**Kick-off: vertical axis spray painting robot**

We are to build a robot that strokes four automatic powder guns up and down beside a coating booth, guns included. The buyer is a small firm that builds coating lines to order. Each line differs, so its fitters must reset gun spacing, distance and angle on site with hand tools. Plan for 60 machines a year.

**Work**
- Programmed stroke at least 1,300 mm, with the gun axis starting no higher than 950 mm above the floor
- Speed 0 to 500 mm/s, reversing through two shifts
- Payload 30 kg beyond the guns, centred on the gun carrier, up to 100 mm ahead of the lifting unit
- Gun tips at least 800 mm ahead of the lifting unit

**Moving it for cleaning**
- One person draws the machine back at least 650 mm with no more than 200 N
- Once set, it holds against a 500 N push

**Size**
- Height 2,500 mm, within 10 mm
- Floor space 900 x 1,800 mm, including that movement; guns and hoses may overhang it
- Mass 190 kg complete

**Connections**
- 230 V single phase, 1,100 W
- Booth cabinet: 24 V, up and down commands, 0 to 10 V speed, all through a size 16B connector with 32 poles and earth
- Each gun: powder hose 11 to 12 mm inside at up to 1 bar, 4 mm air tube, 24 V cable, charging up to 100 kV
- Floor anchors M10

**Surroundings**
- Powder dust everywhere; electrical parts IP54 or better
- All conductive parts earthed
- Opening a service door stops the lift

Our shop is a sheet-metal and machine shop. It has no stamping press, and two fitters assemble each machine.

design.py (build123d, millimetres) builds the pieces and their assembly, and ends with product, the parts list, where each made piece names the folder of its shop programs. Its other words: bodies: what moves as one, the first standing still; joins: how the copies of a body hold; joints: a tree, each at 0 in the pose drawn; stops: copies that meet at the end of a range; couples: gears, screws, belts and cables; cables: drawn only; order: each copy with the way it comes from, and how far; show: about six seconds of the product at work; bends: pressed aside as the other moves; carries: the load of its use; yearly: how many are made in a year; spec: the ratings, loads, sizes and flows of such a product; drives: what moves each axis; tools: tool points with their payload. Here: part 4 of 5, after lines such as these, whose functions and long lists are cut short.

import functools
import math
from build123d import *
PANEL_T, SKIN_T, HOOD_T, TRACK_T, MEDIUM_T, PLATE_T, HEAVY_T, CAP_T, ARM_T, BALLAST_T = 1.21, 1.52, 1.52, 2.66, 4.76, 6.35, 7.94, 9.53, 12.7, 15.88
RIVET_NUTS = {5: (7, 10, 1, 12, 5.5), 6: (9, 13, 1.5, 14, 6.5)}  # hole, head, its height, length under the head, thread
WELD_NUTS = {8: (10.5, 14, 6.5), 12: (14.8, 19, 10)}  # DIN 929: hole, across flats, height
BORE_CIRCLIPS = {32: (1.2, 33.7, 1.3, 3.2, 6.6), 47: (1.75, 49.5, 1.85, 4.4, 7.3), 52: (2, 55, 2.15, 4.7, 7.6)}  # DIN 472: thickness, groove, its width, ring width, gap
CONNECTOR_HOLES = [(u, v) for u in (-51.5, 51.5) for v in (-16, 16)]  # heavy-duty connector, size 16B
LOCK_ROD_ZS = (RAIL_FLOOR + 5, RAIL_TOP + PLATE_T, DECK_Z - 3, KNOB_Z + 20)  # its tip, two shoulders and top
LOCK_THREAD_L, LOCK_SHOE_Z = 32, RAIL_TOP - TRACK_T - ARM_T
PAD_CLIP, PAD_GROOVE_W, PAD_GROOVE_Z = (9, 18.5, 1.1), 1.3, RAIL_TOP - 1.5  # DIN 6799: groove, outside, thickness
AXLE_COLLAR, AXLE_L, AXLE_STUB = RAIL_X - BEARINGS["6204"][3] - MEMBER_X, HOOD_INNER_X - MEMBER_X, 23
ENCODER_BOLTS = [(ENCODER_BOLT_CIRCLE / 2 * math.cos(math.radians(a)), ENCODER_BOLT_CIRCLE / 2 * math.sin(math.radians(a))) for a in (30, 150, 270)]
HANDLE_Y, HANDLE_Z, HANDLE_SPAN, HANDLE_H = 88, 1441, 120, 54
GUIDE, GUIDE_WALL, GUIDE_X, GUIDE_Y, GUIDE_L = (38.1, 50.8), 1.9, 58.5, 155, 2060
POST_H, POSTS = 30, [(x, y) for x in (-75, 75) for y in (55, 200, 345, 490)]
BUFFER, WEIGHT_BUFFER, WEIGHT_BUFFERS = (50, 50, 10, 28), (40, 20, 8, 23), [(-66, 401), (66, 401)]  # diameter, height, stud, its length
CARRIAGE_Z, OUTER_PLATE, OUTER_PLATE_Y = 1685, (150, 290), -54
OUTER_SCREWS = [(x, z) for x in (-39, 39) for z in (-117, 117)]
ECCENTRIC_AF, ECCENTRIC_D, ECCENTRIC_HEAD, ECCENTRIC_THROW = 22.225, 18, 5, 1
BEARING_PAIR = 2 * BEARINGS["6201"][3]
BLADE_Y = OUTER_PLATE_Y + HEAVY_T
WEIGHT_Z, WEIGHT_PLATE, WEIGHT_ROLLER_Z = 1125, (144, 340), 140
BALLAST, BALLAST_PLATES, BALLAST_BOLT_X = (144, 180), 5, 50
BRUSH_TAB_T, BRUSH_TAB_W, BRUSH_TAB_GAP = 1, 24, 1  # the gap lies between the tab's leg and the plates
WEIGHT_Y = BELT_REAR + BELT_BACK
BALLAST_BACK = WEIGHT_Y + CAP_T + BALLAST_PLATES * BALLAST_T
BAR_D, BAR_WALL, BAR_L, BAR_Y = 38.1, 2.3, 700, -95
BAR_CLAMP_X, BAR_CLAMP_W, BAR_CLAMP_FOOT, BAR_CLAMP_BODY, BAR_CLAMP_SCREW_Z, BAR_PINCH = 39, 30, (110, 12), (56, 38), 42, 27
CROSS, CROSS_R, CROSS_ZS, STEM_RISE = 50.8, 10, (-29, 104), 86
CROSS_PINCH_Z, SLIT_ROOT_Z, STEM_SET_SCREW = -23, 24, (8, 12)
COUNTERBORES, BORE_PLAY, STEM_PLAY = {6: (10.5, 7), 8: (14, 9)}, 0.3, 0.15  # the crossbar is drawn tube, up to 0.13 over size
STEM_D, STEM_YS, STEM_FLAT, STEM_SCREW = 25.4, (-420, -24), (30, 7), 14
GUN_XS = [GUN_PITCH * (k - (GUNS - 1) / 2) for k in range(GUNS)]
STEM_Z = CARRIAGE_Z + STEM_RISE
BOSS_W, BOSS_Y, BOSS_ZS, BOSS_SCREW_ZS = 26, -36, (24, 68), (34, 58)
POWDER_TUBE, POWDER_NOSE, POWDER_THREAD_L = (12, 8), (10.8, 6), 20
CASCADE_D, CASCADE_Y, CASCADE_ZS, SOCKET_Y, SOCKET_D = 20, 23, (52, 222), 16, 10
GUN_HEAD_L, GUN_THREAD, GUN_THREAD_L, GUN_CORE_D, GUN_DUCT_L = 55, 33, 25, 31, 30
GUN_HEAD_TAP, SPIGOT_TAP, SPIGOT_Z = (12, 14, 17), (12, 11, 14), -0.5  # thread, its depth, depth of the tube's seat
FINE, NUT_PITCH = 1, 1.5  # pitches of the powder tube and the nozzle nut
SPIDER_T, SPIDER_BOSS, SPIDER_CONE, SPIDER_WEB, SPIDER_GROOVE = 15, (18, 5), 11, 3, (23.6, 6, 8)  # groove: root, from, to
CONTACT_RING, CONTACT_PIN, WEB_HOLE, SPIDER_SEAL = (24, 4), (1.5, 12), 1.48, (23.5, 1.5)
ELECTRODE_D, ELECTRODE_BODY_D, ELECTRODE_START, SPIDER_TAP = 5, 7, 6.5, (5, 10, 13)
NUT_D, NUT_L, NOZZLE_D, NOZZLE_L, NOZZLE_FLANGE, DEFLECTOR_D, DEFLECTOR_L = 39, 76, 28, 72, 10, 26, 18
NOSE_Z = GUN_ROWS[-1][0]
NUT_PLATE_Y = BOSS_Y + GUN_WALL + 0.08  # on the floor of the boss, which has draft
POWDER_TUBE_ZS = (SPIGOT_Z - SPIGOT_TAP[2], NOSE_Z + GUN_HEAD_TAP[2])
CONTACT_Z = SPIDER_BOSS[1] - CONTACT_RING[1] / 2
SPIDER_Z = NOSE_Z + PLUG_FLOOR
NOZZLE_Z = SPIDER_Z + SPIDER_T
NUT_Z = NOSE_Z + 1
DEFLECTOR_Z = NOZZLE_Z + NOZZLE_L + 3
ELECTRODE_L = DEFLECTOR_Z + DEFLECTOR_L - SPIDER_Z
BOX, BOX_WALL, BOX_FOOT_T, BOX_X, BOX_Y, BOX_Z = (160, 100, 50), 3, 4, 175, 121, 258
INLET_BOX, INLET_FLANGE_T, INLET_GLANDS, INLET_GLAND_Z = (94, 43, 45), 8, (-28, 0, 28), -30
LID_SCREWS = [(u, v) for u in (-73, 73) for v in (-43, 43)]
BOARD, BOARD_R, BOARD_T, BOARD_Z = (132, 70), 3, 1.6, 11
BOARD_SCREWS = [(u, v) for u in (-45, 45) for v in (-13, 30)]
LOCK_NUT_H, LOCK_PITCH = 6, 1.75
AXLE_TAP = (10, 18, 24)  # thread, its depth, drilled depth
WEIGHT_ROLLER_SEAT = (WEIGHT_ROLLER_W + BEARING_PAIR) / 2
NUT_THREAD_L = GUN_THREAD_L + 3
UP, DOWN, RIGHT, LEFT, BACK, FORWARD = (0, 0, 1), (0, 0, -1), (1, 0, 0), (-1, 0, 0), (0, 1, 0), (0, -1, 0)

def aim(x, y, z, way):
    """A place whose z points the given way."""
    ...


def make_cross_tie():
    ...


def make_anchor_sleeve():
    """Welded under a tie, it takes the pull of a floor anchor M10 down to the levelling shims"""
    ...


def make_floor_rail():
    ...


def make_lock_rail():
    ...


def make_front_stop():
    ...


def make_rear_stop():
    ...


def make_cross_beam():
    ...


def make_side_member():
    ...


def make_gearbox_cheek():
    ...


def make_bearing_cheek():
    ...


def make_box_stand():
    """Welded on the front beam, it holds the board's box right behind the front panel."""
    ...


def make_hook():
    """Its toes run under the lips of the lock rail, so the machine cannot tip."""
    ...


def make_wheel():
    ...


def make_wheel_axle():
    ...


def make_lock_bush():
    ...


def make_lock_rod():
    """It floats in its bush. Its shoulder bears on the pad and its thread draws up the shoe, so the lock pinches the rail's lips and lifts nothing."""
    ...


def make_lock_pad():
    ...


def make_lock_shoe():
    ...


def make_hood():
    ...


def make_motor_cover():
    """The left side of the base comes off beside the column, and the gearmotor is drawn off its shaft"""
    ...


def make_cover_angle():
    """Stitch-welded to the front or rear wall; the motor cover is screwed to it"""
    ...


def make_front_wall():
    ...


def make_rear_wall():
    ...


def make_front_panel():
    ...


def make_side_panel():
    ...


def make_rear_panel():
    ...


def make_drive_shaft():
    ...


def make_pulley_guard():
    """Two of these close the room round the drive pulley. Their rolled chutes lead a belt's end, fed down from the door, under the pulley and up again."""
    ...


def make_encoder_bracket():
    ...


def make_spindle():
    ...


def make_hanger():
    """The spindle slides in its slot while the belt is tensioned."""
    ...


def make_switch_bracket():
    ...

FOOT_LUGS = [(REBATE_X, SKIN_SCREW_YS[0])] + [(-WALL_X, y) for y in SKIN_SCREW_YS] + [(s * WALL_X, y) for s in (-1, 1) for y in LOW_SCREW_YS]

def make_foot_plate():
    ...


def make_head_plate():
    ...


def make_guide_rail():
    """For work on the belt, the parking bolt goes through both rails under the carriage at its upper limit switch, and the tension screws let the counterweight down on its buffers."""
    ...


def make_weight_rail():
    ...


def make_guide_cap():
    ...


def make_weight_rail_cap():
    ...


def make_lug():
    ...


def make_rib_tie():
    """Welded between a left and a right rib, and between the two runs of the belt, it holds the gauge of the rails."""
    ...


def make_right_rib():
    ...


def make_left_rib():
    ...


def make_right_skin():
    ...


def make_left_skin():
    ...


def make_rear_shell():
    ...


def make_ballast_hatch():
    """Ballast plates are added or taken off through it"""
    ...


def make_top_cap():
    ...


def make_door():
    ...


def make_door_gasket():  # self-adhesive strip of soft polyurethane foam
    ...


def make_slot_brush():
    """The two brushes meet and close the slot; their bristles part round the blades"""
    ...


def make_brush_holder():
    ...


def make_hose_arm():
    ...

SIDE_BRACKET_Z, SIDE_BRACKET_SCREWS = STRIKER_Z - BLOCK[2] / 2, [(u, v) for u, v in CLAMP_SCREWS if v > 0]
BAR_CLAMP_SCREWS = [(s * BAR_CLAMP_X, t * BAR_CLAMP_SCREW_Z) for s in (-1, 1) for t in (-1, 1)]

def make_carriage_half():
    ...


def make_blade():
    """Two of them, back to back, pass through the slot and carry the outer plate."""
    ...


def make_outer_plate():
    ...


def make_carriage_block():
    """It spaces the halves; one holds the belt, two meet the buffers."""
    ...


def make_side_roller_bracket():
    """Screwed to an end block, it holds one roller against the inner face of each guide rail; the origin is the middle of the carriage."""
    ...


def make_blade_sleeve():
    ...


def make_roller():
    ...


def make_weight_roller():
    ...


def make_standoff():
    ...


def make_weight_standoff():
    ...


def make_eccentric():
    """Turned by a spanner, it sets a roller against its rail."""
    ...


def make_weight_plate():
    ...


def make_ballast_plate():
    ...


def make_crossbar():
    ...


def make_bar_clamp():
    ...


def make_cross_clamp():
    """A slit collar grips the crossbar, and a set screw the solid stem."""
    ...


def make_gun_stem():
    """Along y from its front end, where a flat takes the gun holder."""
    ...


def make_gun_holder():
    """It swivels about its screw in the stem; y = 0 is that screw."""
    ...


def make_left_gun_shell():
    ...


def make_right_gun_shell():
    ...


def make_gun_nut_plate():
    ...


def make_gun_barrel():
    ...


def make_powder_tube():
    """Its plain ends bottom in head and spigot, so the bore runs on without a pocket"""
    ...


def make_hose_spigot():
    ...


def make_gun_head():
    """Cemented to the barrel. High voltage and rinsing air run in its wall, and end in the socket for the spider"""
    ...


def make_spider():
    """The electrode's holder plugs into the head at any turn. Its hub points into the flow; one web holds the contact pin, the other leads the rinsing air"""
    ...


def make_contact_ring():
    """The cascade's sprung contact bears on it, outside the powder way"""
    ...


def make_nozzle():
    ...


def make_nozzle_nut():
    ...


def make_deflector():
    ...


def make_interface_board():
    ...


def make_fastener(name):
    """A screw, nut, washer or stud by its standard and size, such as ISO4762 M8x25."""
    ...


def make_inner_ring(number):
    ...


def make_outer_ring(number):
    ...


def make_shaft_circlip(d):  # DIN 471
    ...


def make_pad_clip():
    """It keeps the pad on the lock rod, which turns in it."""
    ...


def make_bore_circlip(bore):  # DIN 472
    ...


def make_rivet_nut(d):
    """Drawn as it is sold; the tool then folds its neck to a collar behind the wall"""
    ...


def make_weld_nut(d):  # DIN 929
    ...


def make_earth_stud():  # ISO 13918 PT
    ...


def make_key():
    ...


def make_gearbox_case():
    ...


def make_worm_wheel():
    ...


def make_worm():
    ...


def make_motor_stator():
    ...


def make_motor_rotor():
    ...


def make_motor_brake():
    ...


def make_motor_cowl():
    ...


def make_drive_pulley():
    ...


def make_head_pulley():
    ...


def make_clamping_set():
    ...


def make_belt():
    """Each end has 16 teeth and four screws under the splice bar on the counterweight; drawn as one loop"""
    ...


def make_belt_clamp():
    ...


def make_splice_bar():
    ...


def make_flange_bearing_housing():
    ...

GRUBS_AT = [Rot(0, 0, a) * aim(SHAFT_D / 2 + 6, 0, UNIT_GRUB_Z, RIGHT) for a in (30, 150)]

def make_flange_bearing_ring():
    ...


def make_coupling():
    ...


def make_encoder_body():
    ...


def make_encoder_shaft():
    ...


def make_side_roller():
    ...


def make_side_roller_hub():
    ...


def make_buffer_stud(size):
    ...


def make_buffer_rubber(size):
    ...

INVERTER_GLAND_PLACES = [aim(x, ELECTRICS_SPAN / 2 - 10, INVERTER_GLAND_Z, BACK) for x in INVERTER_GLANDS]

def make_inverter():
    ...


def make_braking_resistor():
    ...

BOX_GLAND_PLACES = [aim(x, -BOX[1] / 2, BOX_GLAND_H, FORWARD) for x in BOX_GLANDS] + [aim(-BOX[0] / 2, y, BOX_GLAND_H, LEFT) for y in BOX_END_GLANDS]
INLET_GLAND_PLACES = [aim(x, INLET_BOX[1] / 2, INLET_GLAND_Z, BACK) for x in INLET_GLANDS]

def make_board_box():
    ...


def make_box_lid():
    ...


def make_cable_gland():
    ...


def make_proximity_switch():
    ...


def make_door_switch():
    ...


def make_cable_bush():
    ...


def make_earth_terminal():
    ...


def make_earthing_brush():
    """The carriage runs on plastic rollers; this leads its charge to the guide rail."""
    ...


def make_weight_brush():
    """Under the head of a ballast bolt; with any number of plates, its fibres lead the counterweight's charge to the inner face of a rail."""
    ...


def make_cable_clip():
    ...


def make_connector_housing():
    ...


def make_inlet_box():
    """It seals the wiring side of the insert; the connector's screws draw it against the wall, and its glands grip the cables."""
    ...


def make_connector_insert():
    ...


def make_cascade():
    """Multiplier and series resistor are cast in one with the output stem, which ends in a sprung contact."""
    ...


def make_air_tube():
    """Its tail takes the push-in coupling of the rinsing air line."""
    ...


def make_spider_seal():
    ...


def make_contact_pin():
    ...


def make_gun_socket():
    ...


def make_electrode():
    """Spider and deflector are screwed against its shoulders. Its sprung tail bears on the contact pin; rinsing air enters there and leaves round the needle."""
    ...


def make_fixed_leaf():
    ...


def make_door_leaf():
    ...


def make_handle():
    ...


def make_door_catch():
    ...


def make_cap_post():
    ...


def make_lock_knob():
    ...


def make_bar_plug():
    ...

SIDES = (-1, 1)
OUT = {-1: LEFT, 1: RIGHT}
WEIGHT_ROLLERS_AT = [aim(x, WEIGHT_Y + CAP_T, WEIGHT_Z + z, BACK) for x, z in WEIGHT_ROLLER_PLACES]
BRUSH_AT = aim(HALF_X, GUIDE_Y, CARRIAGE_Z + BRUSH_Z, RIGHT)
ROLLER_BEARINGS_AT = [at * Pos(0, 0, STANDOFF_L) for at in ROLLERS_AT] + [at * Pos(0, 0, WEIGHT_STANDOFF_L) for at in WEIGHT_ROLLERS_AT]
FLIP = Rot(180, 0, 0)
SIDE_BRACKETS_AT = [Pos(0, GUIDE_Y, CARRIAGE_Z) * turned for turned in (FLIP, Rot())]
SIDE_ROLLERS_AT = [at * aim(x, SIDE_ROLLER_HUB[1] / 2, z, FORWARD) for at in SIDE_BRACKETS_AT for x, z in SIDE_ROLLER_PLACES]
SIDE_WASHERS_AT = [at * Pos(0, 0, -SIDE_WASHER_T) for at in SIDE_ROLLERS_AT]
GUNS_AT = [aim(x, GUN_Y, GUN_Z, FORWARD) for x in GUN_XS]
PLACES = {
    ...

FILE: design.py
    "Side bracket screw": [at * aim(u, v, SIDE_BRACKET_Z - PLATE_T, DOWN) for at in SIDE_BRACKETS_AT for u, v in SIDE_BRACKET_SCREWS],
    **dict.fromkeys(("Side roller", "Side roller hub"), SIDE_ROLLERS_AT),
    "Side roller washer": SIDE_WASHERS_AT,
    "Side roller bolt": [at * Pos(0, 0, -PLATE_T - ECCENTRIC_HEAD) * FLIP for at in SIDE_WASHERS_AT],
    "Roller circlip": [at * Pos(0, 0, -BORE_CIRCLIPS[32][0]) for at in ROLLER_BEARINGS_AT],
    "Earthing brush": [BRUSH_AT],
    "Brush nut": [BRUSH_AT, BRUSH_AT * Pos(0, 0, -PLATE_T) * FLIP],
    "Outer plate": [aim(0, OUTER_PLATE_Y, CARRIAGE_Z, FORWARD)],
    "Outer plate screw": [aim(x, OUTER_PLATE_Y, CARRIAGE_Z + z, FORWARD) for x, z in OUTER_SCREWS],
    "Outer plate nut": [aim(x, BLADE_Y + MEDIUM_T, CARRIAGE_Z + z, BACK) for x, z in OUTER_SCREWS + BAR_CLAMP_SCREWS],
    # counterweight
    "Weight plate": [Pos(0, WEIGHT_Y, WEIGHT_Z)],
    "Ballast plate": [Pos(0, WEIGHT_Y + CAP_T + k * BALLAST_T, WEIGHT_Z) for k in range(BALLAST_PLATES)],
    "Ballast bolt": [aim(s * BALLAST_BOLT_X, WEIGHT_Y - BRUSH_TAB_T, WEIGHT_Z, FORWARD) for s in SIDES],
    "Weight brush": [aim(s * BALLAST_BOLT_X, WEIGHT_Y, WEIGHT_Z, BACK) * Rot(0, 0, 180 * (s < 0)) for s in SIDES],
    "Ballast nut": [aim(s * BALLAST_BOLT_X, BALLAST_BACK, WEIGHT_Z, BACK) for s in SIDES],
    "Weight roller": [at * Pos(0, 0, BEARING_PAIR - WEIGHT_ROLLER_SEAT) for at in ROLLER_BEARINGS_AT[8:]],
    "Weight standoff": WEIGHT_ROLLERS_AT,
    "Weight roller bolt": [at * Pos(0, 0, BEARING_PAIR) for at in ROLLER_BEARINGS_AT[8:]],
    # gun frame
    "Bar clamp": [Pos(s * BAR_CLAMP_X, BAR_Y, CARRIAGE_Z) for s in SIDES],
    "Bar clamp screw": [aim(x, OUTER_PLATE_Y - BAR_CLAMP_FOOT[1], CARRIAGE_Z + z, FORWARD) for x, z in BAR_CLAMP_SCREWS],
    "Crossbar": [aim(0, BAR_Y, CARRIAGE_Z, RIGHT)],
    "Bar plug": [aim(s * BAR_L / 2, BAR_Y, CARRIAGE_Z, OUT[s]) for s in SIDES],
    "Cross clamp": [Pos(x, BAR_Y, CARRIAGE_Z) for x in GUN_XS],
    "Pinch screw": [Pos(s * BAR_CLAMP_X, BAR_Y - BAR_PINCH, CARRIAGE_Z + BAR_CLAMP_BODY[0] / 2 - COUNTERBORES[8][1]) for s in SIDES],
    "Cross clamp screw": [aim(x, BAR_Y + CROSS / 2 - COUNTERBORES[6][1], CARRIAGE_Z + CROSS_PINCH_Z, BACK) for x in GUN_XS],
    "Stem screw": [aim(x - STEM_D / 2 - STEM_SET_SCREW[1], BAR_Y, STEM_Z, LEFT) for x in GUN_XS],
    "Gun stem": [Pos(x, STEM_YS[0], STEM_Z) for x in GUN_XS],
    "Gun holder": [Pos(x, STEM_YS[0] + STEM_SCREW, STEM_Z - STEM_FLAT[1]) for x in GUN_XS],
    "Swivel screw": [aim(x, STEM_YS[0] + STEM_SCREW, STEM_Z - STEM_FLAT[1] - HEAVY_T, DOWN) for x in GUN_XS],
    "Gun screw": [at * aim(0, BOSS_Y - HEAVY_T, z, FORWARD) for at in GUNS_AT for z in BOSS_SCREW_ZS],
    # guns
    **{name: GUNS_AT for name in ("Left gun shell", "Right gun shell", "Gun barrel", "Powder tube", "Air tube", "Cascade")},
    "Gun nut plate": [at * aim(0, NUT_PLATE_Y, sum(BOSS_ZS) / 2, BACK) for at in GUNS_AT],
    "Gun socket": [at * Pos(0, SOCKET_Y) for at in GUNS_AT],
    "Spider seal": [at * Pos(0, 0, SPIDER_Z + sum(SPIDER_GROOVE[1:]) / 2) for at in GUNS_AT],
    "Contact ring": [at * Pos(0, 0, SPIDER_Z + SPIDER_BOSS[1] - CONTACT_RING[1]) for at in GUNS_AT],
    "Contact pin": [at * aim(0, 0, SPIDER_Z + CONTACT_Z, BACK) for at in GUNS_AT],
    **{name: [at * Pos(0, 0, z) for at in GUNS_AT] for name, z in (("Hose spigot", SPIGOT_Z), ("Gun head", NOSE_Z), ("Spider", SPIDER_Z), ("Electrode", SPIDER_Z), ("Nozzle", NOZZLE_Z), ("Nozzle nut", NUT_Z), ("Deflector", DEFLECTOR_Z))},
}
for bearing in ("Wheel", "Roller", "Pulley"):
    PLACES[f"{bearing} bearing outer ring"] = PLACES[f"{bearing} bearing inner ring"]

# Screws that end in a tapped hole, rivet nut or weld nut get a medium thread lock; those of covers, guns and settings have a nylon patch instead
FASTENERS = {
    "Hook screw": "ISO4762 M6x25", "Axle nut": "ISO7040 M12", "Lock rod nut": "ISO4035 M12",
    "Gearbox screw": "ISO4762 M10x30", "Gearbox nut": "ISO7040 M10", "Grub screw": "ISO4026 M6x6", "Flange bearing washer": "ISO7089 M12", "Flange bearing bolt": "ISO4017 M12x35",
    "Guard nut": "CLINCH M5", "Guard screw": "ISO7380 M5x12",
    "Encoder bracket screw": "ISO7380 M6x10", "Encoder screw": "ISO7380 M4x8", "Carriage clamp screw": "ISO4762 M8x35", "Weight clamp screw": "ISO4762 M8x25",
    "Electrics screw": "ISO7380 M5x20", "Earth nut": "ISO7040 M6", "Box screw": "ISO7380 M5x10", "Board screw": "ISO7380 M3x6", "Lid screw": "ISO7380 M4x12",
    "Connector screw": "ISO7380 M4x12", "Switch bracket screw": "ISO7380 M5x10", "Switch nut": "ISO4035 M12x1",
    "Hood washer": "ISO7089 M10", "Hood screw": "ISO7380 M10x16", "Cover nut": "CLINCH M5", "Cover screw": "ISO7380 M5x10", "Panel nut": "CLINCH M5", "Panel screw": "ISO7380 M5x6",
    "Foot screw": "ISO4762 M8x25", "Head screw": "ISO4762 M8x16", "Tension screw": "ISO4017 M10x160", "Tension lock nut": "ISO4032 M10", "Parking bolt": "ISO4017 M10x130",
    "Skin screw": "ISO7380 M6x10", "Shell screw": "ISO7380 M6x10", "Rail screw": "ISO7380 M6x20", "Lip stud": "STUD M5x12", "Lip nut": "ISO7040 M5", "Cap screw": "ISO7380 M6x10", "Catch screw": "ISO7380 M3x8",
    "Door leaf screw": "ISO10642 M5x12", "Door leaf nut": "CLINCH M5", "Fixed leaf screw": "ISO10642 M5x16", "Fixed leaf nut": "ISO7040 M5", "Handle screw": "ISO7380 M6x10",
    "Hose arm screw": "ISO4762 M6x25", "Long arm screw": "ISO4762 M6x30", "Carriage bolt": "ISO4017 M10x80", "Carriage nut": "ISO7040 M10", "Roller bolt": "ISO4762 M12x60", "Roller nut": "ISO7040 M12", "Brush nut": "ISO4035 M8",
    "Side bracket screw": "ISO4762 M8x25", "Side roller washer": "ISO7089 M12", "Side roller bolt": "ISO4762 M12x55",
    "Outer plate screw": "ISO10642 M8x25", "Outer plate nut": "ISO7040 M8", "Ballast bolt": "ISO4017 M12x110", "Ballast nut": "ISO7040 M12", "Weight roller bolt": "ISO4762 M12x100",
    "Bar clamp screw": "ISO4762 M8x35", "Pinch screw": "ISO4762 M8x40", "Cross clamp screw": "ISO4762 M6x40", "Stem screw": "ISO4026 M{}x{}".format(*STEM_SET_SCREW), "Swivel screw": "ISO4762 M8x25", "Gun screw": "ISO7380 M5x16",
}


def placed(name, piece=None):
    """The copies of a piece at their places; fasteners need no piece."""
    return [place * (make_fastener(FASTENERS[name]) if piece is None else piece) for place in PLACES[name]]


if __name__ == "__main__":
    assembly = Compound(children=[
        *placed("Cross tie", make_cross_tie()),  # Cross tie
        *placed("Anchor sleeve", make_anchor_sleeve()),  # Anchor sleeve
        *placed("Floor rail", make_floor_rail()),  # Floor rail
        *placed("Lock rail", make_lock_rail()),  # Lock rail
        *placed("Front stop", make_front_stop()),  # Front stop
        *placed("Rear stop", make_rear_stop()),  # Rear stop
        *placed("Cross beam", make_cross_beam()),  # Cross beam
        *placed("Side member", make_side_member()),  # Side member
        *placed("Gearbox cheek", make_gearbox_cheek()),  # Gearbox cheek
        *placed("Bearing cheek", make_bearing_cheek()),  # Bearing cheek
        *placed("Lock bush", make_lock_bush()),  # Lock bush

        *placed("Foot nut", make_weld_nut(8)),  # Foot nut
        *placed("Hook", make_hook()),  # Hook
        *placed("Hook nut", make_rivet_nut(6)),  # Hook nut
        *placed("Hook screw"),  # Hook screw
        *placed("Wheel axle", make_wheel_axle()),  # Wheel axle
        *placed("Axle nut"),  # Axle nut
        *placed("Wheel", make_wheel()),  # Wheel
        *placed("Wheel bearing inner ring", make_inner_ring("6204")),  # Wheel bearing inner ring
        *placed("Wheel circlip", make_shaft_circlip(20)),  # Wheel circlip
        *placed("Wheel bore circlip", make_bore_circlip(47)),  # Wheel bore circlip
        *placed("Lock rod", make_lock_rod()),  # Lock rod
        *placed("Lock shoe", make_lock_shoe()),  # Lock shoe
        *placed("Lock pad", make_lock_pad()),  # Lock pad
        *placed("Pad clip", make_pad_clip()),  # Pad clip
        *placed("Lock rod nut"),  # Lock rod nut
        *placed("Lock knob", make_lock_knob()),  # Lock knob
        *placed("Gearbox case", make_gearbox_case()),  # Gearbox case
        *placed("Worm wheel", make_worm_wheel()),  # Worm wheel
        *placed("Worm", make_worm()),  # Worm
        *placed("Motor stator", make_motor_stator()),  # Motor stator
        *placed("Motor rotor", make_motor_rotor()),  # Motor rotor
        *placed("Motor brake", make_motor_brake()),  # Motor brake
        *placed("Motor cowl", make_motor_cowl()),  # Motor cowl
        *placed("Gearbox screw"),  # Gearbox screw
        *placed("Gearbox nut"),  # Gearbox nut
        *placed("Drive shaft", make_drive_shaft()),  # Drive shaft
        *placed("Shaft key", make_key()),  # Shaft key
        *placed("Shaft circlip", make_shaft_circlip(25)),  # Shaft circlip
        *placed("Drive pulley", make_drive_pulley()),  # Drive pulley
        *placed("Clamping set", make_clamping_set()),  # Clamping set
        *placed("Flange bearing housing", make_flange_bearing_housing()),  # Flange bearing housing
        *placed("Flange bearing ring", make_flange_bearing_ring()),  # Flange bearing ring
        *placed("Grub screw"),  # Grub screw
        *placed("Flange bearing washer"),  # Flange bearing washer
        *placed("Flange bearing bolt"),  # Flange bearing bolt
        *placed("Flange bearing nut", make_weld_nut(12)),  # Flange bearing nut
        *placed("Pulley guard", make_pulley_guard()),  # Pulley guard
        *placed("Guard nut"),  # Guard nut
        *placed("Guard screw"),  # Guard screw
        *placed("Encoder coupling", make_coupling()),  # Encoder coupling
        *placed("Encoder bracket", make_encoder_bracket()),  # Encoder bracket
        *placed("Encoder bracket screw"),  # Encoder bracket screw
        *placed("Encoder body", make_encoder_body()),  # Encoder body
        *placed("Encoder shaft", make_encoder_shaft()),  # Encoder shaft
        *placed("Encoder screw"),  # Encoder screw
        *placed("Belt", make_belt()),  # Belt
        *placed("Belt clamp", make_belt_clamp()),  # Belt clamp
        *placed("Splice bar", make_splice_bar()),  # Splice bar
        *placed("Carriage clamp screw"),  # Carriage clamp screw
        *placed("Weight clamp screw"),  # Weight clamp screw
        *placed("Inverter", make_inverter()),  # Inverter
        *placed("Braking resistor", make_braking_resistor()),  # Braking resistor
        *placed("Cable clip", make_cable_clip()),  # Cable clip
        *placed("Electrics nut", make_rivet_nut(5)),  # Electrics nut
        *placed("Electrics screw"),  # Electrics screw
        *placed("Earth stud", make_earth_stud()),  # Earth stud
        *placed("Earth terminal", make_earth_terminal()),  # Earth terminal
        *placed("Earth nut"),  # Earth nut
        *placed("Box stand", make_box_stand()),  # Box stand
        *placed("Board box", make_board_box()),  # Board box
        *placed("Box screw"),  # Box screw
        *placed("Cable gland", make_cable_gland()),  # Cable gland
        *placed("Cable bush", make_cable_bush()),  # Cable bush
        *placed("Door switch", make_door_switch()),  # Door switch
        *placed("Interface board", make_interface_board()),  # Interface board
        *placed("Board screw"),  # Board screw
        *placed("Box lid", make_box_lid()),  # Box lid
        *placed("Lid screw"),  # Lid screw
        *placed("Connector housing", make_connector_housing()),  # Connector housing
        *placed("Connector insert", make_connector_insert()),  # Connector insert
        *placed("Inlet box", make_inlet_box()),  # Inlet box
        *placed("Connector screw"),  # Connector screw
        *placed("Switch bracket", make_switch_bracket()),  # Switch bracket
        *placed("Switch bracket screw"),  # Switch bracket screw
        *placed("Proximity switch", make_proximity_switch()),  # Proximity switch
        *placed("Switch nut"),  # Switch nut
        *placed("Hood", make_hood()),  # Hood
        *placed("Front wall", make_front_wall()),  # Front wall
        *placed("Rear wall", make_rear_wall()),  # Rear wall
        *placed("Motor cover", make_motor_cover()),  # Motor cover
        *placed("Cover angle", make_cover_angle()),  # Cover angle
        *placed("Cover nut"),  # Cover nut
        *placed("Cover screw"),  # Cover screw
        *placed("Hood washer"),  # Hood washer
        *placed("Hood screw"),  # Hood screw
        *placed("Front panel", make_front_panel()),  # Front panel
        *placed("Rear panel", make_rear_panel()),  # Rear panel
        *placed("Side panel", make_side_panel()),  # Side panel
        *placed("Ballast hatch", make_ballast_hatch()),  # Ballast hatch
        *placed("Panel nut"),  # Panel nut
        *placed("Panel screw"),  # Panel screw
        *placed("Foot plate", make_foot_plate()),  # Foot plate
        *placed("Foot screw"),  # Foot screw
        *placed("Guide rail", make_guide_rail()),  # Guide rail
        *placed("Weight rail", make_weight_rail()),  # Weight rail
        *placed("Rail nut", make_rivet_nut(6)),  # Rail nut
        *placed("Guide cap", make_guide_cap()),  # Guide cap
        *placed("Weight rail cap", make_weight_rail_cap()),  # Weight rail cap
        *placed("Left rib", make_left_rib()),  # Left rib
        *placed("Right rib", make_right_rib()),  # Right rib
        *placed("Rib tie", make_rib_tie()),  # Rib tie
        *placed("Parking bolt"),  # Parking bolt
        *placed("Lug", make_lug()),  # Lug
        *placed("Head plate", make_head_plate()),  # Head plate
        *placed("Head screw"),  # Head screw
        *placed("Hanger", make_hanger()),  # Hanger
        *placed("Spindle", make_spindle()),  # Spindle
        *placed("Head pulley", make_head_pulley()),  # Head pulley
        *placed("Pulley bearing inner ring", make_inner_ring("6205")),  # Pulley bearing inner ring
        *placed("Pulley circlip", make_bore_circlip(52)),  # Pulley circlip
        *placed("Spindle circlip", make_shaft_circlip(25)),  # Spindle circlip
        *placed("Tension screw"),  # Tension screw
        *placed("Tension lock nut"),  # Tension lock nut
        *placed("Buffer stud", make_buffer_stud(BUFFER)),  # Buffer stud
        *placed("Buffer rubber", make_buffer_rubber(BUFFER)),  # Buffer rubber
        *placed("Weight buffer stud", make_buffer_stud(WEIGHT_BUFFER)),  # Weight buffer stud
        *placed("Weight buffer rubber", make_buffer_rubber(WEIGHT_BUFFER)),  # Weight buffer rubber
        *placed("Right skin", make_right_skin()),  # Right skin
        *placed("Left skin", make_left_skin()),  # Left skin
        *placed("Rear shell", make_rear_shell()),  # Rear shell
        *placed("Door", make_door()),  # Door
        *placed("Skin screw"),  # Skin screw
        *placed("Shell screw"),  # Shell screw
        *placed("Rail screw"),  # Rail screw
        *placed("Slot brush", make_slot_brush()),  # Slot brush
        *placed("Brush holder", make_brush_holder()),  # Brush holder
        *placed("Lip stud"),  # Lip stud
        *placed("Lip nut"),  # Lip nut
        *placed("Cap post", make_cap_post()),  # Cap post
        *placed("Top cap", make_top_cap()),  # Top cap
        *placed("Cap screw"),  # Cap screw
        *placed("Door gasket", make_door_gasket()),  # Door gasket
        *placed("Door catch", make_door_catch()),  # Door catch
        *placed("Catch screw"),  # Catch screw
        *placed("Fixed leaf", make_fixed_leaf()),  # Fixed leaf
        *placed("Door leaf", make_door_leaf()),  # Door leaf
        *placed("Door leaf screw"),  # Door leaf screw
        *placed("Door leaf nut"),  # Door leaf nut
        *placed("Fixed leaf screw"),  # Fixed leaf screw
        *placed("Fixed leaf nut"),  # Fixed leaf nut
        *placed("Handle", make_handle()),  # Handle
        *placed("Handle screw"),  # Handle screw
        *placed("Hose arm", make_hose_arm()),  # Hose arm
        *placed("Hose arm screw"),  # Hose arm screw
        *placed("Long arm screw"),  # Long arm screw
        *placed("Carriage half", make_carriage_half()),  # Carriage half
        *placed("Carriage block", make_carriage_block()),  # Carriage block
        *placed("Blade", make_blade()),  # Blade
        *placed("Blade sleeve", make_blade_sleeve()),  # Blade sleeve
        *placed("Carriage bolt"),  # Carriage bolt
        *placed("Carriage nut"),  # Carriage nut
        *placed("Roller", make_roller()),  # Roller
        *placed("Standoff", make_standoff()),  # Standoff
        *placed("Roller bolt"),  # Roller bolt
        *placed("Roller bearing inner ring", make_inner_ring("6201")),  # Roller bearing inner ring
        *placed("Eccentric", make_eccentric()),  # Eccentric
        *placed("Roller nut"),  # Roller nut
        *placed("Roller circlip", make_bore_circlip(32)),  # Roller circlip
        *placed("Side roller bracket", make_side_roller_bracket()),  # Side roller bracket
        *placed("Side bracket screw"),  # Side bracket screw
        *placed("Side roller", make_side_roller()),  # Side roller
        *placed("Side roller hub", make_side_roller_hub()),  # Side roller hub
        *placed("Side roller washer"),  # Side roller washer
        *placed("Side roller bolt"),  # Side roller bolt
        *placed("Earthing brush", make_earthing_brush()),  # Earthing brush
        *placed("Brush nut"),  # Brush nut
        *placed("Outer plate", make_outer_plate()),  # Outer plate
        *placed("Outer plate screw"),  # Outer plate screw
        *placed("Outer plate nut"),  # Outer plate nut
        *placed("Weight plate", make_weight_plate()),  # Weight plate
        *placed("Ballast plate", make_ballast_plate()),  # Ballast plate
        *placed("Ballast bolt"),  # Ballast bolt
        *placed("Weight brush", make_weight_brush()),  # Weight brush
        *placed("Ballast nut"),  # Ballast nut
        *placed("Weight roller", make_weight_roller()),  # Weight roller
        *placed("Weight standoff", make_weight_standoff()),  # Weight standoff
        *placed("Weight roller bolt"),  # Weight roller bolt
        *placed("Bar clamp", make_bar_clamp()),  # Bar clamp
        *placed("Bar clamp screw"),  # Bar clamp screw
        *placed("Crossbar", make_crossbar()),  # Crossbar
        *placed("Bar plug", make_bar_plug()),  # Bar plug
        *placed("Cross clamp", make_cross_clamp()),  # Cross clamp
        *placed("Pinch screw"),  # Pinch screw
        *placed("Cross clamp screw"),  # Cross clamp screw
        *placed("Stem screw"),  # Stem screw
        *placed("Gun stem", make_gun_stem()),  # Gun stem
        *placed("Gun holder", make_gun_holder()),  # Gun holder
        *placed("Swivel screw"),  # Swivel screw
        *placed("Gun screw"),  # Gun screw
        *placed("Left gun shell", make_left_gun_shell()),  # Left gun shell
        *placed("Right gun shell", make_right_gun_shell()),  # Right gun shell
        *placed("Gun barrel", make_gun_barrel()),  # Gun barrel
        *placed("Powder tube", make_powder_tube()),  # Powder tube
        *placed("Hose spigot", make_hose_spigot()),  # Hose spigot
        *placed("Gun nut plate", make_gun_nut_plate()),  # Gun nut plate
        *placed("Gun socket", make_gun_socket()),  # Gun socket
        *placed("Air tube", make_air_tube()),  # Air tube
        *placed("Cascade", make_cascade()),  # Cascade
        *placed("Gun head", make_gun_head()),  # Gun head
        *placed("Spider", make_spider()),  # Spider
        *placed("Spider seal", make_spider_seal()),  # Spider seal
        *placed("Contact ring", make_contact_ring()),  # Contact ring
        *placed("Contact pin", make_contact_pin()),  # Contact pin
        *placed("Electrode", make_electrode()),  # Electrode
        *placed("Nozzle", make_nozzle()),  # Nozzle
        *placed("Nozzle nut", make_nozzle_nut()),  # Nozzle nut
        *placed("Deflector", make_deflector()),  # Deflector
        *placed("Wheel bearing outer ring", make_outer_ring("6204")),  # Wheel bearing outer ring
        *placed("Roller bearing outer ring", make_outer_ring("6201")),  # Roller bearing outer ring
        *placed("Pulley bearing outer ring", make_outer_ring("6205")),  # Pulley bearing outer ring
    ])


# ---------------------------------------------------------------- product

WHITE, GREY, BLACK, ZINC = "#dededc paint", "#8e8e90 paint", "black paint", "zinc steel"
MILD, SHEET, ALLOY, ACETAL, FREE = "mild steel S235", "steel DC01", "aluminium 6061-T6", "acetal (POM)", "free-cutting steel 11SMnPb30"
GALVANISED, SHAFT_STEEL, STAINLESS, BRASS, NYLON = "galvanised steel DX51D", "steel C45", "stainless steel 304", "brass C360", "PA6"
SHEET_ALLOY = "aluminium 5052-H32"
GEARMOTOR = "worm gearbox 063, 20 to 1, with IEC 80 brake motor 0.75 kW, 1400 rpm, 230/400 V, IP55, spring brake 8 N m 24 V"
CONNECTOR = "mains and control inlet: heavy-duty connector 16B, 32 crimp poles and earth, 500 V 16 A, IP65"
FLANGE_BEARING = "two-bolt flange bearing UCFL205 for a 25 shaft, with grub screws"
GUIDE_ROLLER = "guide roller 60 x 18, bore 12, polyurethane tread on a sealed ball bearing, 60 kg"
STRIP_BRUSH = "sealing strip brush in an aluminium holder, antistatic bristles 25 long"


def copies(*names):
    return [f"{name}-{k + 1}" for name in names for k in range(len(PLACES[name]))]


def some(name, *numbers):
    return [f"{name}-{k}" for k in numbers]


def made(material, finish, *names):
    return {name: {"folder": name.lower().replace(" ", "_"), "material": material, "finish": finish} for name in names}


def bought(what, material, finish, grams, threads=(), **more):
    return {"bought": what, "material": material, "finish": finish, "grams": grams, **({"threads": list(threads)} if threads else {}), **more}


def thread(male, d, pitch, start, end):
    return {"male": male, "d": d, "pitch": pitch, "from": list(start), "to": list(end)}


def rivet_nut(d, pitch, grams):
    length, threaded = RIVET_NUTS[d][3:]
    return bought(f"blind rivet nut M{d}, flat head, sheet 0.5-3, steel", "steel", ZINC, grams, [thread(False, d, pitch, (0, 0, threaded - length), (0, 0, -length))])


def buffer(name, size, pitch, grams):
    d, height, stud_d, length = size
    what = f"rubber stop buffer {d} x {height}, one stud M{stud_d}"
    return {f"{name} stud": bought(what, "steel", ZINC, grams[0], [thread(True, stud_d, pitch, (0, 0, 0), (0, 0, -length))]),
            f"{name} rubber": bought(what, "rubber", "black rubber", grams[1])}


def weld_nut(d, pitch, grams):
    return bought(f"hexagon weld nut DIN 929 M{d}, unplated", MILD, "dark grey paint", grams, [thread(False, d, pitch, (0, 0, -1), (0, 0, WELD_NUTS[d][2]))])


PIECES = {
    **made(MILD, BLACK, "Cross tie", "Anchor sleeve", "Floor rail", "Lock rail", "Front stop", "Rear stop"),
    **made(MILD, "dark grey paint", "Cross beam", "Side member", "Gearbox cheek", "Bearing cheek", "Lock bush", "Box stand"),
    **made(MILD, "light grey paint", "Foot plate", "Guide rail", "Weight rail", "Guide cap", "Weight rail cap", "Left rib", "Right rib", "Rib tie", "Lug", "Head plate", "Hanger"),
    **made(MILD, ZINC, "Hook", "Lock pad", "Lock shoe", "Side roller bracket", "Encoder bracket", "Switch bracket", "Weight plate", "Ballast plate"),
    **made(MILD, GREY, "Blade", "Outer plate"),
    **made(SHEET_ALLOY, "#77787a paint", "Hose arm"),
    **made(SHEET_ALLOY, WHITE, "Hood", "Motor cover", "Cover angle", "Front wall", "Rear wall", "Right skin", "Left skin", "Rear shell", "Ballast hatch", "Top cap"),
    **made(SHEET_ALLOY, GREY, "Front panel", "Side panel", "Rear panel"),
    **made(SHEET, GREY, "Door"),  # steel, for its magnetic catch and its switch
    **made(GALVANISED, ZINC, "Pulley guard"),
    **made(SHAFT_STEEL, "blackened steel", "Wheel axle", "Drive shaft", "Spindle"),
    **made(FREE, ZINC, "Standoff", "Weight standoff", "Eccentric", "Lock rod"),
    **made(ALLOY, "aluminium", "Carriage half", "Carriage block", "Blade sleeve", "Crossbar", "Bar clamp", "Cross clamp", "Gun stem"),
    **made(STAINLESS, "stainless steel", "Gun holder", "Gun nut plate"),
    **made(BRASS, "brass", "Contact ring"),
    **made(NYLON, "#e8e2cf plastic", "Wheel"),
    **made(ACETAL, "white plastic", "Roller", "Weight roller", "Powder tube", "Hose spigot", "Spider", "Deflector"),
    **made(ACETAL, "#e6e6d2 plastic", "Nozzle"),
    **made(ACETAL, "#1c1c1e plastic", "Nozzle nut"),
    **made("ABS", "#222224 plastic", "Left gun shell", "Right gun shell"),
    **made("ABS", "#808082 plastic", "Gun barrel", "Gun head"),
    **made("foam", "black rubber", "Door gasket"),
    **made("FR4", "green plastic", "Interface board"),
    **{name: {"bought": size, "finish": ZINC} for name, size in FASTENERS.items()},
    **{name: {"bought": FASTENERS[name], "finish": "blackened steel"} for name in ("Door leaf screw", "Fixed leaf screw")},
    "Lip stud": {"bought": FASTENERS["Lip stud"], "finish": WHITE},  # pressed flush and coated with the skin
    "Panel screw": {"bought": FASTENERS["Panel screw"], "finish": GREY},
    **dict.fromkeys(("Hook nut", "Rail nut"), rivet_nut(6, 1, 4.3)),
    "Electrics nut": rivet_nut(5, 0.8, 2),
    "Foot nut": weld_nut(8, 1.25, 6),
    "Flange bearing nut": weld_nut(12, 1.75, 16),
    "Earth stud": bought("weld stud M6 x 16, ISO 13918 PT, steel 4.8, copper plated", MILD, "copper", 3, [thread(True, 6, 1, (0, 0, 2), (0, 0, 16))]),
    # The bearings of wheels, rollers and head pulley are ordered as 2RS: sealed on both sides against the powder, and greased for life
    **{f"{name} bearing {ring} ring": {"bought": f"BEARING {number}"} for name, number in (("Wheel", 6204), ("Roller", 6201), ("Pulley", 6205)) for ring in ("inner", "outer")},
    "Wheel circlip": bought("shaft circlip DIN 471 20 x 1.2, groove 19 x 1.3", "spring steel", "blackened steel", 1.3, flexible=True),
    **dict.fromkeys(("Shaft circlip", "Spindle circlip"), bought("shaft circlip DIN 471 25 x 1.2, groove 23.9 x 1.3", "spring steel", "blackened steel", 1.8, flexible=True)),
    "Pulley circlip": bought("bore circlip DIN 472 52 x 2, groove 55 x 2.15", "spring steel", "blackened steel", 8.8, flexible=True),
    "Wheel bore circlip": bought("bore circlip DIN 472 47 x 1.75, groove 49.5 x 1.85", "spring steel", "blackened steel", 6.5, flexible=True),
    "Roller circlip": bought("bore circlip DIN 472 32 x 1.2, groove 33.7 x 1.3", "spring steel", "blackened steel", 2.3, flexible=True),
    "Shaft key": bought("parallel key DIN6885 A 8 x 7 x 50, steel C45", "steel C45", "steel", 21),
    "Gearbox case": bought(GEARMOTOR, "aluminium", "#3a62a0 paint", 4000),
    "Worm wheel": bought(GEARMOTOR, "bronze", "bronze", 1600),
    "Worm": bought(GEARMOTOR, "steel", "steel", 600),
    "Motor stator": bought(GEARMOTOR, "aluminium", "#3a62a0 paint", 6300),
    "Motor rotor": bought(GEARMOTOR, "steel", "steel", 2900),
    "Motor brake": bought(GEARMOTOR, "steel", ZINC, 1400),
    "Motor cowl": bought(GEARMOTOR, "mild steel", BLACK, 400),
    "Drive pulley": bought("timing pulley AT10, 44 teeth, 25 mm belt, bore 50", "aluminium", "aluminium", 1050),
    "Head pulley": bought("timing idler pulley AT10, 44 teeth, 25 mm belt, seat 52", "aluminium", "aluminium", 1080),
    "Clamping set": bought("keyless clamping set 25 x 50 x 22, 380 N m", "steel", "steel", 260),
    "Belt": bought("timing belt AT10, 25 wide, antistatic polyurethane with steel cords, 4730 long", "TPU", "#d9d6c8 plastic", 760, flexible=True),
    "Belt clamp": bought("toothed clamp plate for AT10, 25 wide, 50 x 160 x 15", "aluminium", "aluminium", 280),
    "Splice bar": bought("toothed clamp bar for AT10, 25 wide, 50 x 320 x 15", "aluminium", "aluminium", 560),
    "Flange bearing housing": bought(FLANGE_BEARING, "cast iron", "green paint", 535),
    "Flange bearing ring": bought(FLANGE_BEARING, "bearing steel 100Cr6", "steel", 86, [thread(False, 6, 1, (at * Pos(0, 0, -1.7)).position, (at * Pos(0, 0, -6)).position) for at in GRUBS_AT]),
    "Encoder coupling": bought("bellows coupling with clamp hubs, 25 x 32, bores 10", "stainless steel", "stainless steel", 35),
    "Encoder body": bought("incremental encoder 58 mm, 1024 lines, 24 V, IP65", "aluminium", BLACK, 260, [thread(False, 4, 0.7, (u, v, 0), (u, v, 8)) for u, v in ENCODER_BOLTS]),
    "Encoder shaft": bought("incremental encoder 58 mm, 1024 lines, 24 V, IP65", "stainless steel", "stainless steel", 37),
    **buffer("Buffer", BUFFER, 1.5, (46, 108)),
    **buffer("Weight buffer", WEIGHT_BUFFER, 1.25, (28, 25)),
    "Inverter": bought("frequency inverter 230 V single phase, 1.1 kW, 5.8 A, IP66, with two-channel safe torque off, inputs for forward, reverse, 0-10 V and two limit switches, ready and brake contacts, brake chopper", "aluminium", "#55595e plastic", 3100,
                       [thread(False, 16, 1.5, at.position, (at * Pos(0, 0, -10)).position) for at in INVERTER_GLAND_PLACES]),
    "Braking resistor": bought("braking resistor 100 ohm 400 W, aluminium clad, IP65, with thermostat 120 C and thermal fuse", "aluminium", "aluminium", 700),
    "Earth terminal": bought("ring terminal M6 for 4 mm2", "copper", "tin", 2),
    "Earthing brush": bought("sprung carbon earthing brush in a brass holder M8, pressed in 2 of its 4 mm", "brass", "brass", 6, [thread(True, 8, 1.25, (0, 0, -16), (0, 0, 5))]),
    "Weight brush": bought("carbon-fibre earthing brush on an angled stainless tab for M12, fibres 10 long", "stainless steel", "stainless steel", 20),
    "Slot brush": bought(STRIP_BRUSH, "PA6", "black plastic", 70, flexible=True),
    "Brush holder": bought(STRIP_BRUSH, "aluminium", "aluminium", 400),
    "Side roller": bought(GUIDE_ROLLER, "PA6", "#b5742a plastic", 75),
    "Side roller hub": bought(GUIDE_ROLLER, "bearing steel 100Cr6", "steel", 24),
    "Cable clip": bought("rubber-lined cable clip for a bundle of 20, screw M5", "steel", ZINC, 8),
    "Board box": bought("die-cast enclosure 160 x 100 x 54 with outside feet, IP66", "aluminium", "light grey paint", 380,
                        [thread(False, 4, 0.7, (u, v, BOX[2]), (u, v, BOX[2] - 12)) for u, v in LID_SCREWS]
                        + [thread(False, 3, 0.5, (u, v, BOARD_Z), (u, v, BOARD_Z - 7)) for u, v in BOARD_SCREWS]
                        + [thread(False, 16, 1.5, at.position, (at * Pos(0, 0, -BOX_WALL)).position) for at in BOX_GLAND_PLACES]),
    "Box lid": bought("gasketed lid 160 x 100 for the enclosure, IP66", "aluminium", "light grey paint", 170),
    "Cable gland": bought("cable gland M16 x 1.5, cable 4 to 10 mm, nylon, IP68", "PA6", "light grey plastic", 6, [thread(True, 16, 1.5, (0, 0, 0), (0, 0, -7))]),
    "Connector housing": bought(CONNECTOR, "aluminium", "#5c5e60 paint", 150),
    "Connector insert": bought(CONNECTOR, "PC", "light grey plastic", 85),
    "Inlet box": bought("gasketed die-cast back box for a bulkhead housing 16B, three entries M16, IP65", "aluminium", "#5c5e60 paint", 145,
                        [thread(False, 4, 0.7, (u, v, -HOOD_T), (u, v, -HOOD_T - INLET_FLANGE_T)) for u, v in CONNECTOR_HOLES]
                        + [thread(False, 16, 1.5, at.position, (at * Pos(0, 0, -BOX_WALL)).position) for at in INLET_GLAND_PLACES]),
    "Proximity switch": bought("inductive proximity switch M12 x 1, 4 mm on all metals, PNP normally closed 24 V, IP67", "brass", "nickel", 25, [thread(True, 12, 1, (0, 0, 2), (0, 0, 40))]),
    "Door switch": bought("inductive safety interlock switch for steel doors, 4 mm, two self-testing outputs 24 V, IP67", "PBT-GF30", "yellow plastic", 25),
    "Cable bush": bought("nylon cable bush for a 14 hole, 17 long", "PA6", "black plastic", 1),
    "Fixed leaf": bought("polyamide hinge 50 x 56, opens 180 degrees", "PA6-GF30", "black plastic", 20),
    "Door leaf": bought("polyamide hinge 50 x 56, opens 180 degrees", "PA6-GF30", "black plastic", 12),
    "Handle": bought("bow handle 120, polyamide, brass bushes M6", "PA6-GF30", "black plastic", 70, [thread(False, 6, 1, (0, 0, s * HANDLE_SPAN / 2), (13, 0, s * HANDLE_SPAN / 2)) for s in SIDES]),
    "Door catch": bought("magnetic catch 60 x 18, 4 kg; the steel door is its strike", "ferrite magnet", "white plastic", 36),
    "Cap post": bought("brass hexagon spacer M6 x 30, stud 10 long and tapped end", "brass", "brass", 21, [thread(True, 6, 1, (0, 0, 0), (0, 0, -10)), thread(False, 6, 1, (0, 0, POST_H), (0, 0, POST_H - 12))]),
    "Lock knob": bought("star grip DIN 6336 K, 63 across, with an M12 bush", "PA6-GF30", "black plastic", 80, [thread(False, 12, 1.75, (0, 0, 0), (0, 0, 22))]),
    "Bar plug": bought("ribbed plug for round tube 38.1", "HDPE", "black plastic", 7),
    "Cascade": bought("vacuum-cast high-voltage cascade, 24 V in, 100 kV 120 uA out, with a 100 megohm resistor in its output stem and a sprung contact, pressed in 2 of its 3 mm", "epoxy", "#b5742a plastic", 120),
    "Air tube": bought("polyurethane air tube 4 x 2.5", "TPU", "black plastic", 3, flexible=True),
    "Pad clip": {"bought": f"DIN6799 {PAD_CLIP[0]}"},
    "Spider seal": {"bought": "ORING {}x{}".format(*SPIDER_SEAL)},
    "Contact pin": {"bought": "ISO2338 {}x{}".format(*CONTACT_PIN)},
    "Gun socket": bought("panel socket M8, 2 pins and earth, 60 V 3 A", "brass", "nickel", 7),
    "Electrode": bought("air-rinsed corona electrode, M5 at both ends, with sprung tail, series resistor and tungsten tip", "PTFE", "light grey plastic", 8,
                        [thread(True, ELECTRODE_D, 0.8, (0, 0, a), (0, 0, b)) for a, b in ((SPIDER_T, ELECTRODE_START), (ELECTRODE_L - DEFLECTOR_L, ELECTRODE_L - 1))]),
}
PIECES["Wheel axle"]["threads"] = [thread(True, 12, 1.75, (0, 0, -4), (0, 0, -AXLE_STUB)), thread(False, 10, 1.5, (0, 0, AXLE_L), (0, 0, AXLE_L - AXLE_TAP[1]))]
PIECES["Lock rod"]["threads"] = [thread(True, 12, LOCK_PITCH, (0, 0, z), (0, 0, z - s * LOCK_THREAD_L)) for s, z in zip(SIDES, LOCK_ROD_ZS[::3])]
PIECES["Lock shoe"]["threads"] = [thread(False, 12, LOCK_PITCH, (0, 0, 0), (0, 0, ARM_T))]
for plate in ("Foot plate", "Head plate"):
    PIECES[plate]["threads"] = [thread(False, BUFFER[2], 1.5, (0, GUIDE_Y, 0), (0, GUIDE_Y, HEAVY_T))]
PIECES["Powder tube"]["threads"] = [thread(True, 12, FINE, (0, 0, z - s * POWDER_NOSE[1]), (0, 0, z - s * POWDER_THREAD_L)) for s, z in zip(SIDES, POWDER_TUBE_ZS)]
PIECES["Hose spigot"]["threads"] = [thread(False, 12, FINE, (0, 0, 0), (0, 0, -SPIGOT_TAP[1]))]
PIECES["Gun head"]["threads"] = [thread(False, 12, FINE, (0, 0, 0), (0, 0, GUN_HEAD_TAP[1])), thread(True, GUN_THREAD, NUT_PITCH, (0, 0, 0), (0, 0, GUN_THREAD_L))]
for piece, start, end in (("Spider", SPIDER_T, SPIDER_T - SPIDER_TAP[1]), ("Deflector", 0, DEFLECTOR_L)):
    PIECES[piece]["threads"] = [thread(False, ELECTRODE_D, 0.8, (0, 0, start), (0, 0, end))]
PIECES["Nozzle nut"]["threads"] = [thread(False, GUN_THREAD, NUT_PITCH, (0, 0, 0), (0, 0, NUT_THREAD_L))]

GUN_PIECES = ("Left gun shell", "Right gun shell", "Gun barrel", "Powder tube", "Hose spigot", "Gun nut plate", "Gun socket", "Cascade", "Air tube", "Gun head",
              "Spider", "Spider seal", "Contact ring", "Contact pin", "Electrode", "Nozzle", "Nozzle nut", "Deflector")
WHEELS, ROLLERS, SIDE_ROLLERS = range(1, 5), range(1, 13), range(1, 5)
ROLLER_COPIES = copies("Roller", "Weight roller")
GLAND_COPIES = iter(copies("Cable gland"))
BOX_GLAND_COPIES, INVERTER_GLAND_COPIES, INLET_GLAND_COPIES = ([next(GLAND_COPIES) for _ in places] for places in (BOX_GLAND_PLACES, INVERTER_GLAND_PLACES, INLET_GLAND_PLACES))


def pair(name, k):
    """The two copies that belong to the k-th wheel, roller or gun."""
    return some(name, 2 * k - 1, 2 * k)


BODIES = {
    "track": copies("Cross tie", "Anchor sleeve", "Floor rail", "Lock rail", "Front stop", "Rear stop"),
    "lock screw": copies("Lock rod", "Pad clip", "Lock rod nut", "Lock knob"),
    "lock shoe": copies("Lock shoe"),
    "drive shaft": copies("Drive shaft", "Shaft key", "Shaft circlip", "Grub screw", "Worm wheel", "Drive pulley", "Clamping set", "Flange bearing ring", "Encoder coupling", "Encoder shaft"),
    "rotor": copies("Motor rotor", "Worm"),
    "head pulley": copies("Head pulley", "Pulley bearing outer ring", "Pulley circlip"),
    "door": copies("Door", "Door leaf", "Door leaf screw", "Door leaf nut", "Handle", "Handle screw") + ["Earth stud-3", "Earth terminal-3", "Earth nut-3"],
    "carriage": copies("Carriage half", "Carriage block", "Blade", "Blade sleeve", "Carriage bolt", "Carriage nut", "Standoff", "Roller bolt", "Outer plate", "Outer plate screw", "Outer plate nut",
                       "Side roller bracket", "Side bracket screw", "Side roller hub", "Side roller washer", "Side roller bolt",
                       "Carriage clamp screw", "Earthing brush", "Brush nut", "Bar clamp", "Bar clamp screw", "Crossbar", "Bar plug", "Cross clamp", "Pinch screw", "Cross clamp screw", "Stem screw",
                       "Gun stem", "Gun holder", "Swivel screw", "Gun screw", *GUN_PIECES)
    + ["Belt clamp-1"] + copies("Eccentric")[:8] + copies("Roller nut")[:8] + copies("Roller bearing inner ring")[:16] + copies("Eccentric")[12:] + copies("Roller nut")[12:],
    "counterweight": copies("Weight plate", "Ballast plate", "Ballast bolt", "Ballast nut", "Weight brush", "Weight standoff", "Weight roller bolt", "Splice bar", "Weight clamp screw")
    + copies("Eccentric")[8:12] + copies("Roller nut")[8:12] + copies("Roller bearing inner ring")[16:],
    **{f"wheel {k}": [f"Wheel-{k}", f"Wheel bore circlip-{k}"] + pair("Wheel bearing outer ring", k) for k in WHEELS},
    **{f"roller {k}": [ROLLER_COPIES[k - 1], f"Roller circlip-{k}"] + pair("Roller bearing outer ring", k) for k in ROLLERS},
    **{f"side roller {k}": [f"Side roller-{k}"] for k in SIDE_ROLLERS},
}
BODIES["base"] = [copy for copy in copies(*PLACES) if not any(copy in body for body in BODIES.values())]


def joined(kind, firsts, seconds):
    """Joins in pairs; the shorter list is spread evenly over the longer."""
    n = max(len(firsts), len(seconds))
    return [[firsts[k * len(firsts) // n], seconds[k * len(seconds) // n], kind] for k in range(n)]


JOINS = [
    # MIG welds of track, chassis, mast and head, TIG welds of the aluminium hood; the mast is welded with gauge blocks clamped between its rails
    *[[rail, tie, "weld"] for rail in copies("Floor rail", "Lock rail") for tie in copies("Cross tie")],
    *joined("weld", copies("Front stop"), copies("Floor rail")), *joined("weld", copies("Rear stop"), copies("Floor rail")),
    *[[member, beam, "weld"] for member in copies("Side member") for beam in copies("Cross beam")],
    *[[plate, beam, "weld"] for plate in copies("Gearbox cheek", "Bearing cheek") for beam in some("Cross beam", 1, 2)],
    *joined("weld", copies("Anchor sleeve"), copies("Cross tie")),
    ["Lock bush-1", "Cross beam-3", "weld"], ["Box stand-1", "Cross beam-1", "weld"],
    *joined("weld", copies("Front wall", "Rear wall"), ["Hood-1"]),
    *joined("weld", copies("Cover angle"), copies("Front wall", "Rear wall")),  # short stitches
    *joined("weld", copies("Guide rail", "Weight rail") + copies("Lug")[:len(FOOT_LUGS)], ["Foot plate-1"]),
    *joined("weld", copies("Guide cap", "Weight rail cap"), copies("Guide rail", "Weight rail")),
    *joined("weld", copies("Left rib", "Right rib"), copies("Guide rail")), *joined("weld", copies("Left rib", "Right rib"), copies("Weight rail")),
    *joined("weld", copies("Rib tie"), copies("Left rib")), *joined("weld", copies("Rib tie"), copies("Right rib")),
    *joined("weld", copies("Hanger") + copies("Lug")[len(FOOT_LUGS):], ["Head plate-1"]),
    # weld nuts and weld studs
    *joined("weld", copies("Foot nut"), copies("Gearbox cheek", "Bearing cheek")), *joined("weld", copies("Flange bearing nut"), ["Bearing cheek-1"]),
    *joined("weld", copies("Earth stud"), ["Cross beam-3", "Right rib-2", "Door-1"]),
    # rivet nuts
    *joined("crimp", copies("Hook nut"), some("Cross beam", 1, 3)), *joined("crimp", copies("Electrics nut"), some("Cross beam", 2, 3)),
    *joined("crimp", copies("Rail nut"), copies("Weight rail")),
    # bearings, clinch parts and plugs
    *joined("press", copies("Wheel bearing outer ring"), copies("Wheel")),
    *joined("press", copies("Roller bearing outer ring"), ROLLER_COPIES),
    *joined("press", copies("Pulley bearing outer ring"), ["Head pulley-1"]),
    *joined("press", copies("Panel nut"), copies("Front wall", "Rear wall", "Motor cover", "Hood", "Rear shell")),
    *joined("press", copies("Cover nut"), copies("Cover angle")),
    *joined("press", copies("Door leaf nut"), ["Door-1"]),
    *joined("press", copies("Guard nut"), copies("Pulley guard")),
    *joined("press", copies("Contact pin"), copies("Spider")),
    *joined("press", copies("Lip stud"), ["Left skin-1", "Right skin-1"]),
    *joined("press", copies("Bar plug"), ["Crossbar-1"]),
    *joined("press", copies("Cable bush"), copies("Foot plate", "Right rib")),
    *joined("press", ["Clamping set-1"], ["Drive shaft-1", "Drive pulley-1"]),  # it slides in loose, and its screws then draw two taper rings tight
    # clamps
    *joined("clamp", ["Encoder coupling-1"], ["Drive shaft-1", "Encoder shaft-1"]),
    *joined("clamp", copies("Bar clamp", "Cross clamp"), ["Crossbar-1"]),
    # the gasket is self-adhesive; a gun's shells, barrel and head are cemented, with cascade, socket and air tube sealed in them
    ["Door gasket-1", "Right skin-1", "glue"],
    *[join for name in ("Right gun shell", "Gun barrel", "Cascade", "Gun socket", "Air tube") for join in joined("glue", copies(name), copies("Left gun shell"))],
    *joined("glue", copies("Gun barrel"), copies("Right gun shell")),
    *[join for name in ("Gun barrel", "Cascade", "Air tube") for join in joined("glue", copies(name), copies("Gun head"))],
]


def hinge(name, on, place):
    return {"name": name, "type": "hinge", "on": on, "moves": name, "at": list(place.position), "axis": list(place.z_axis.direction)}
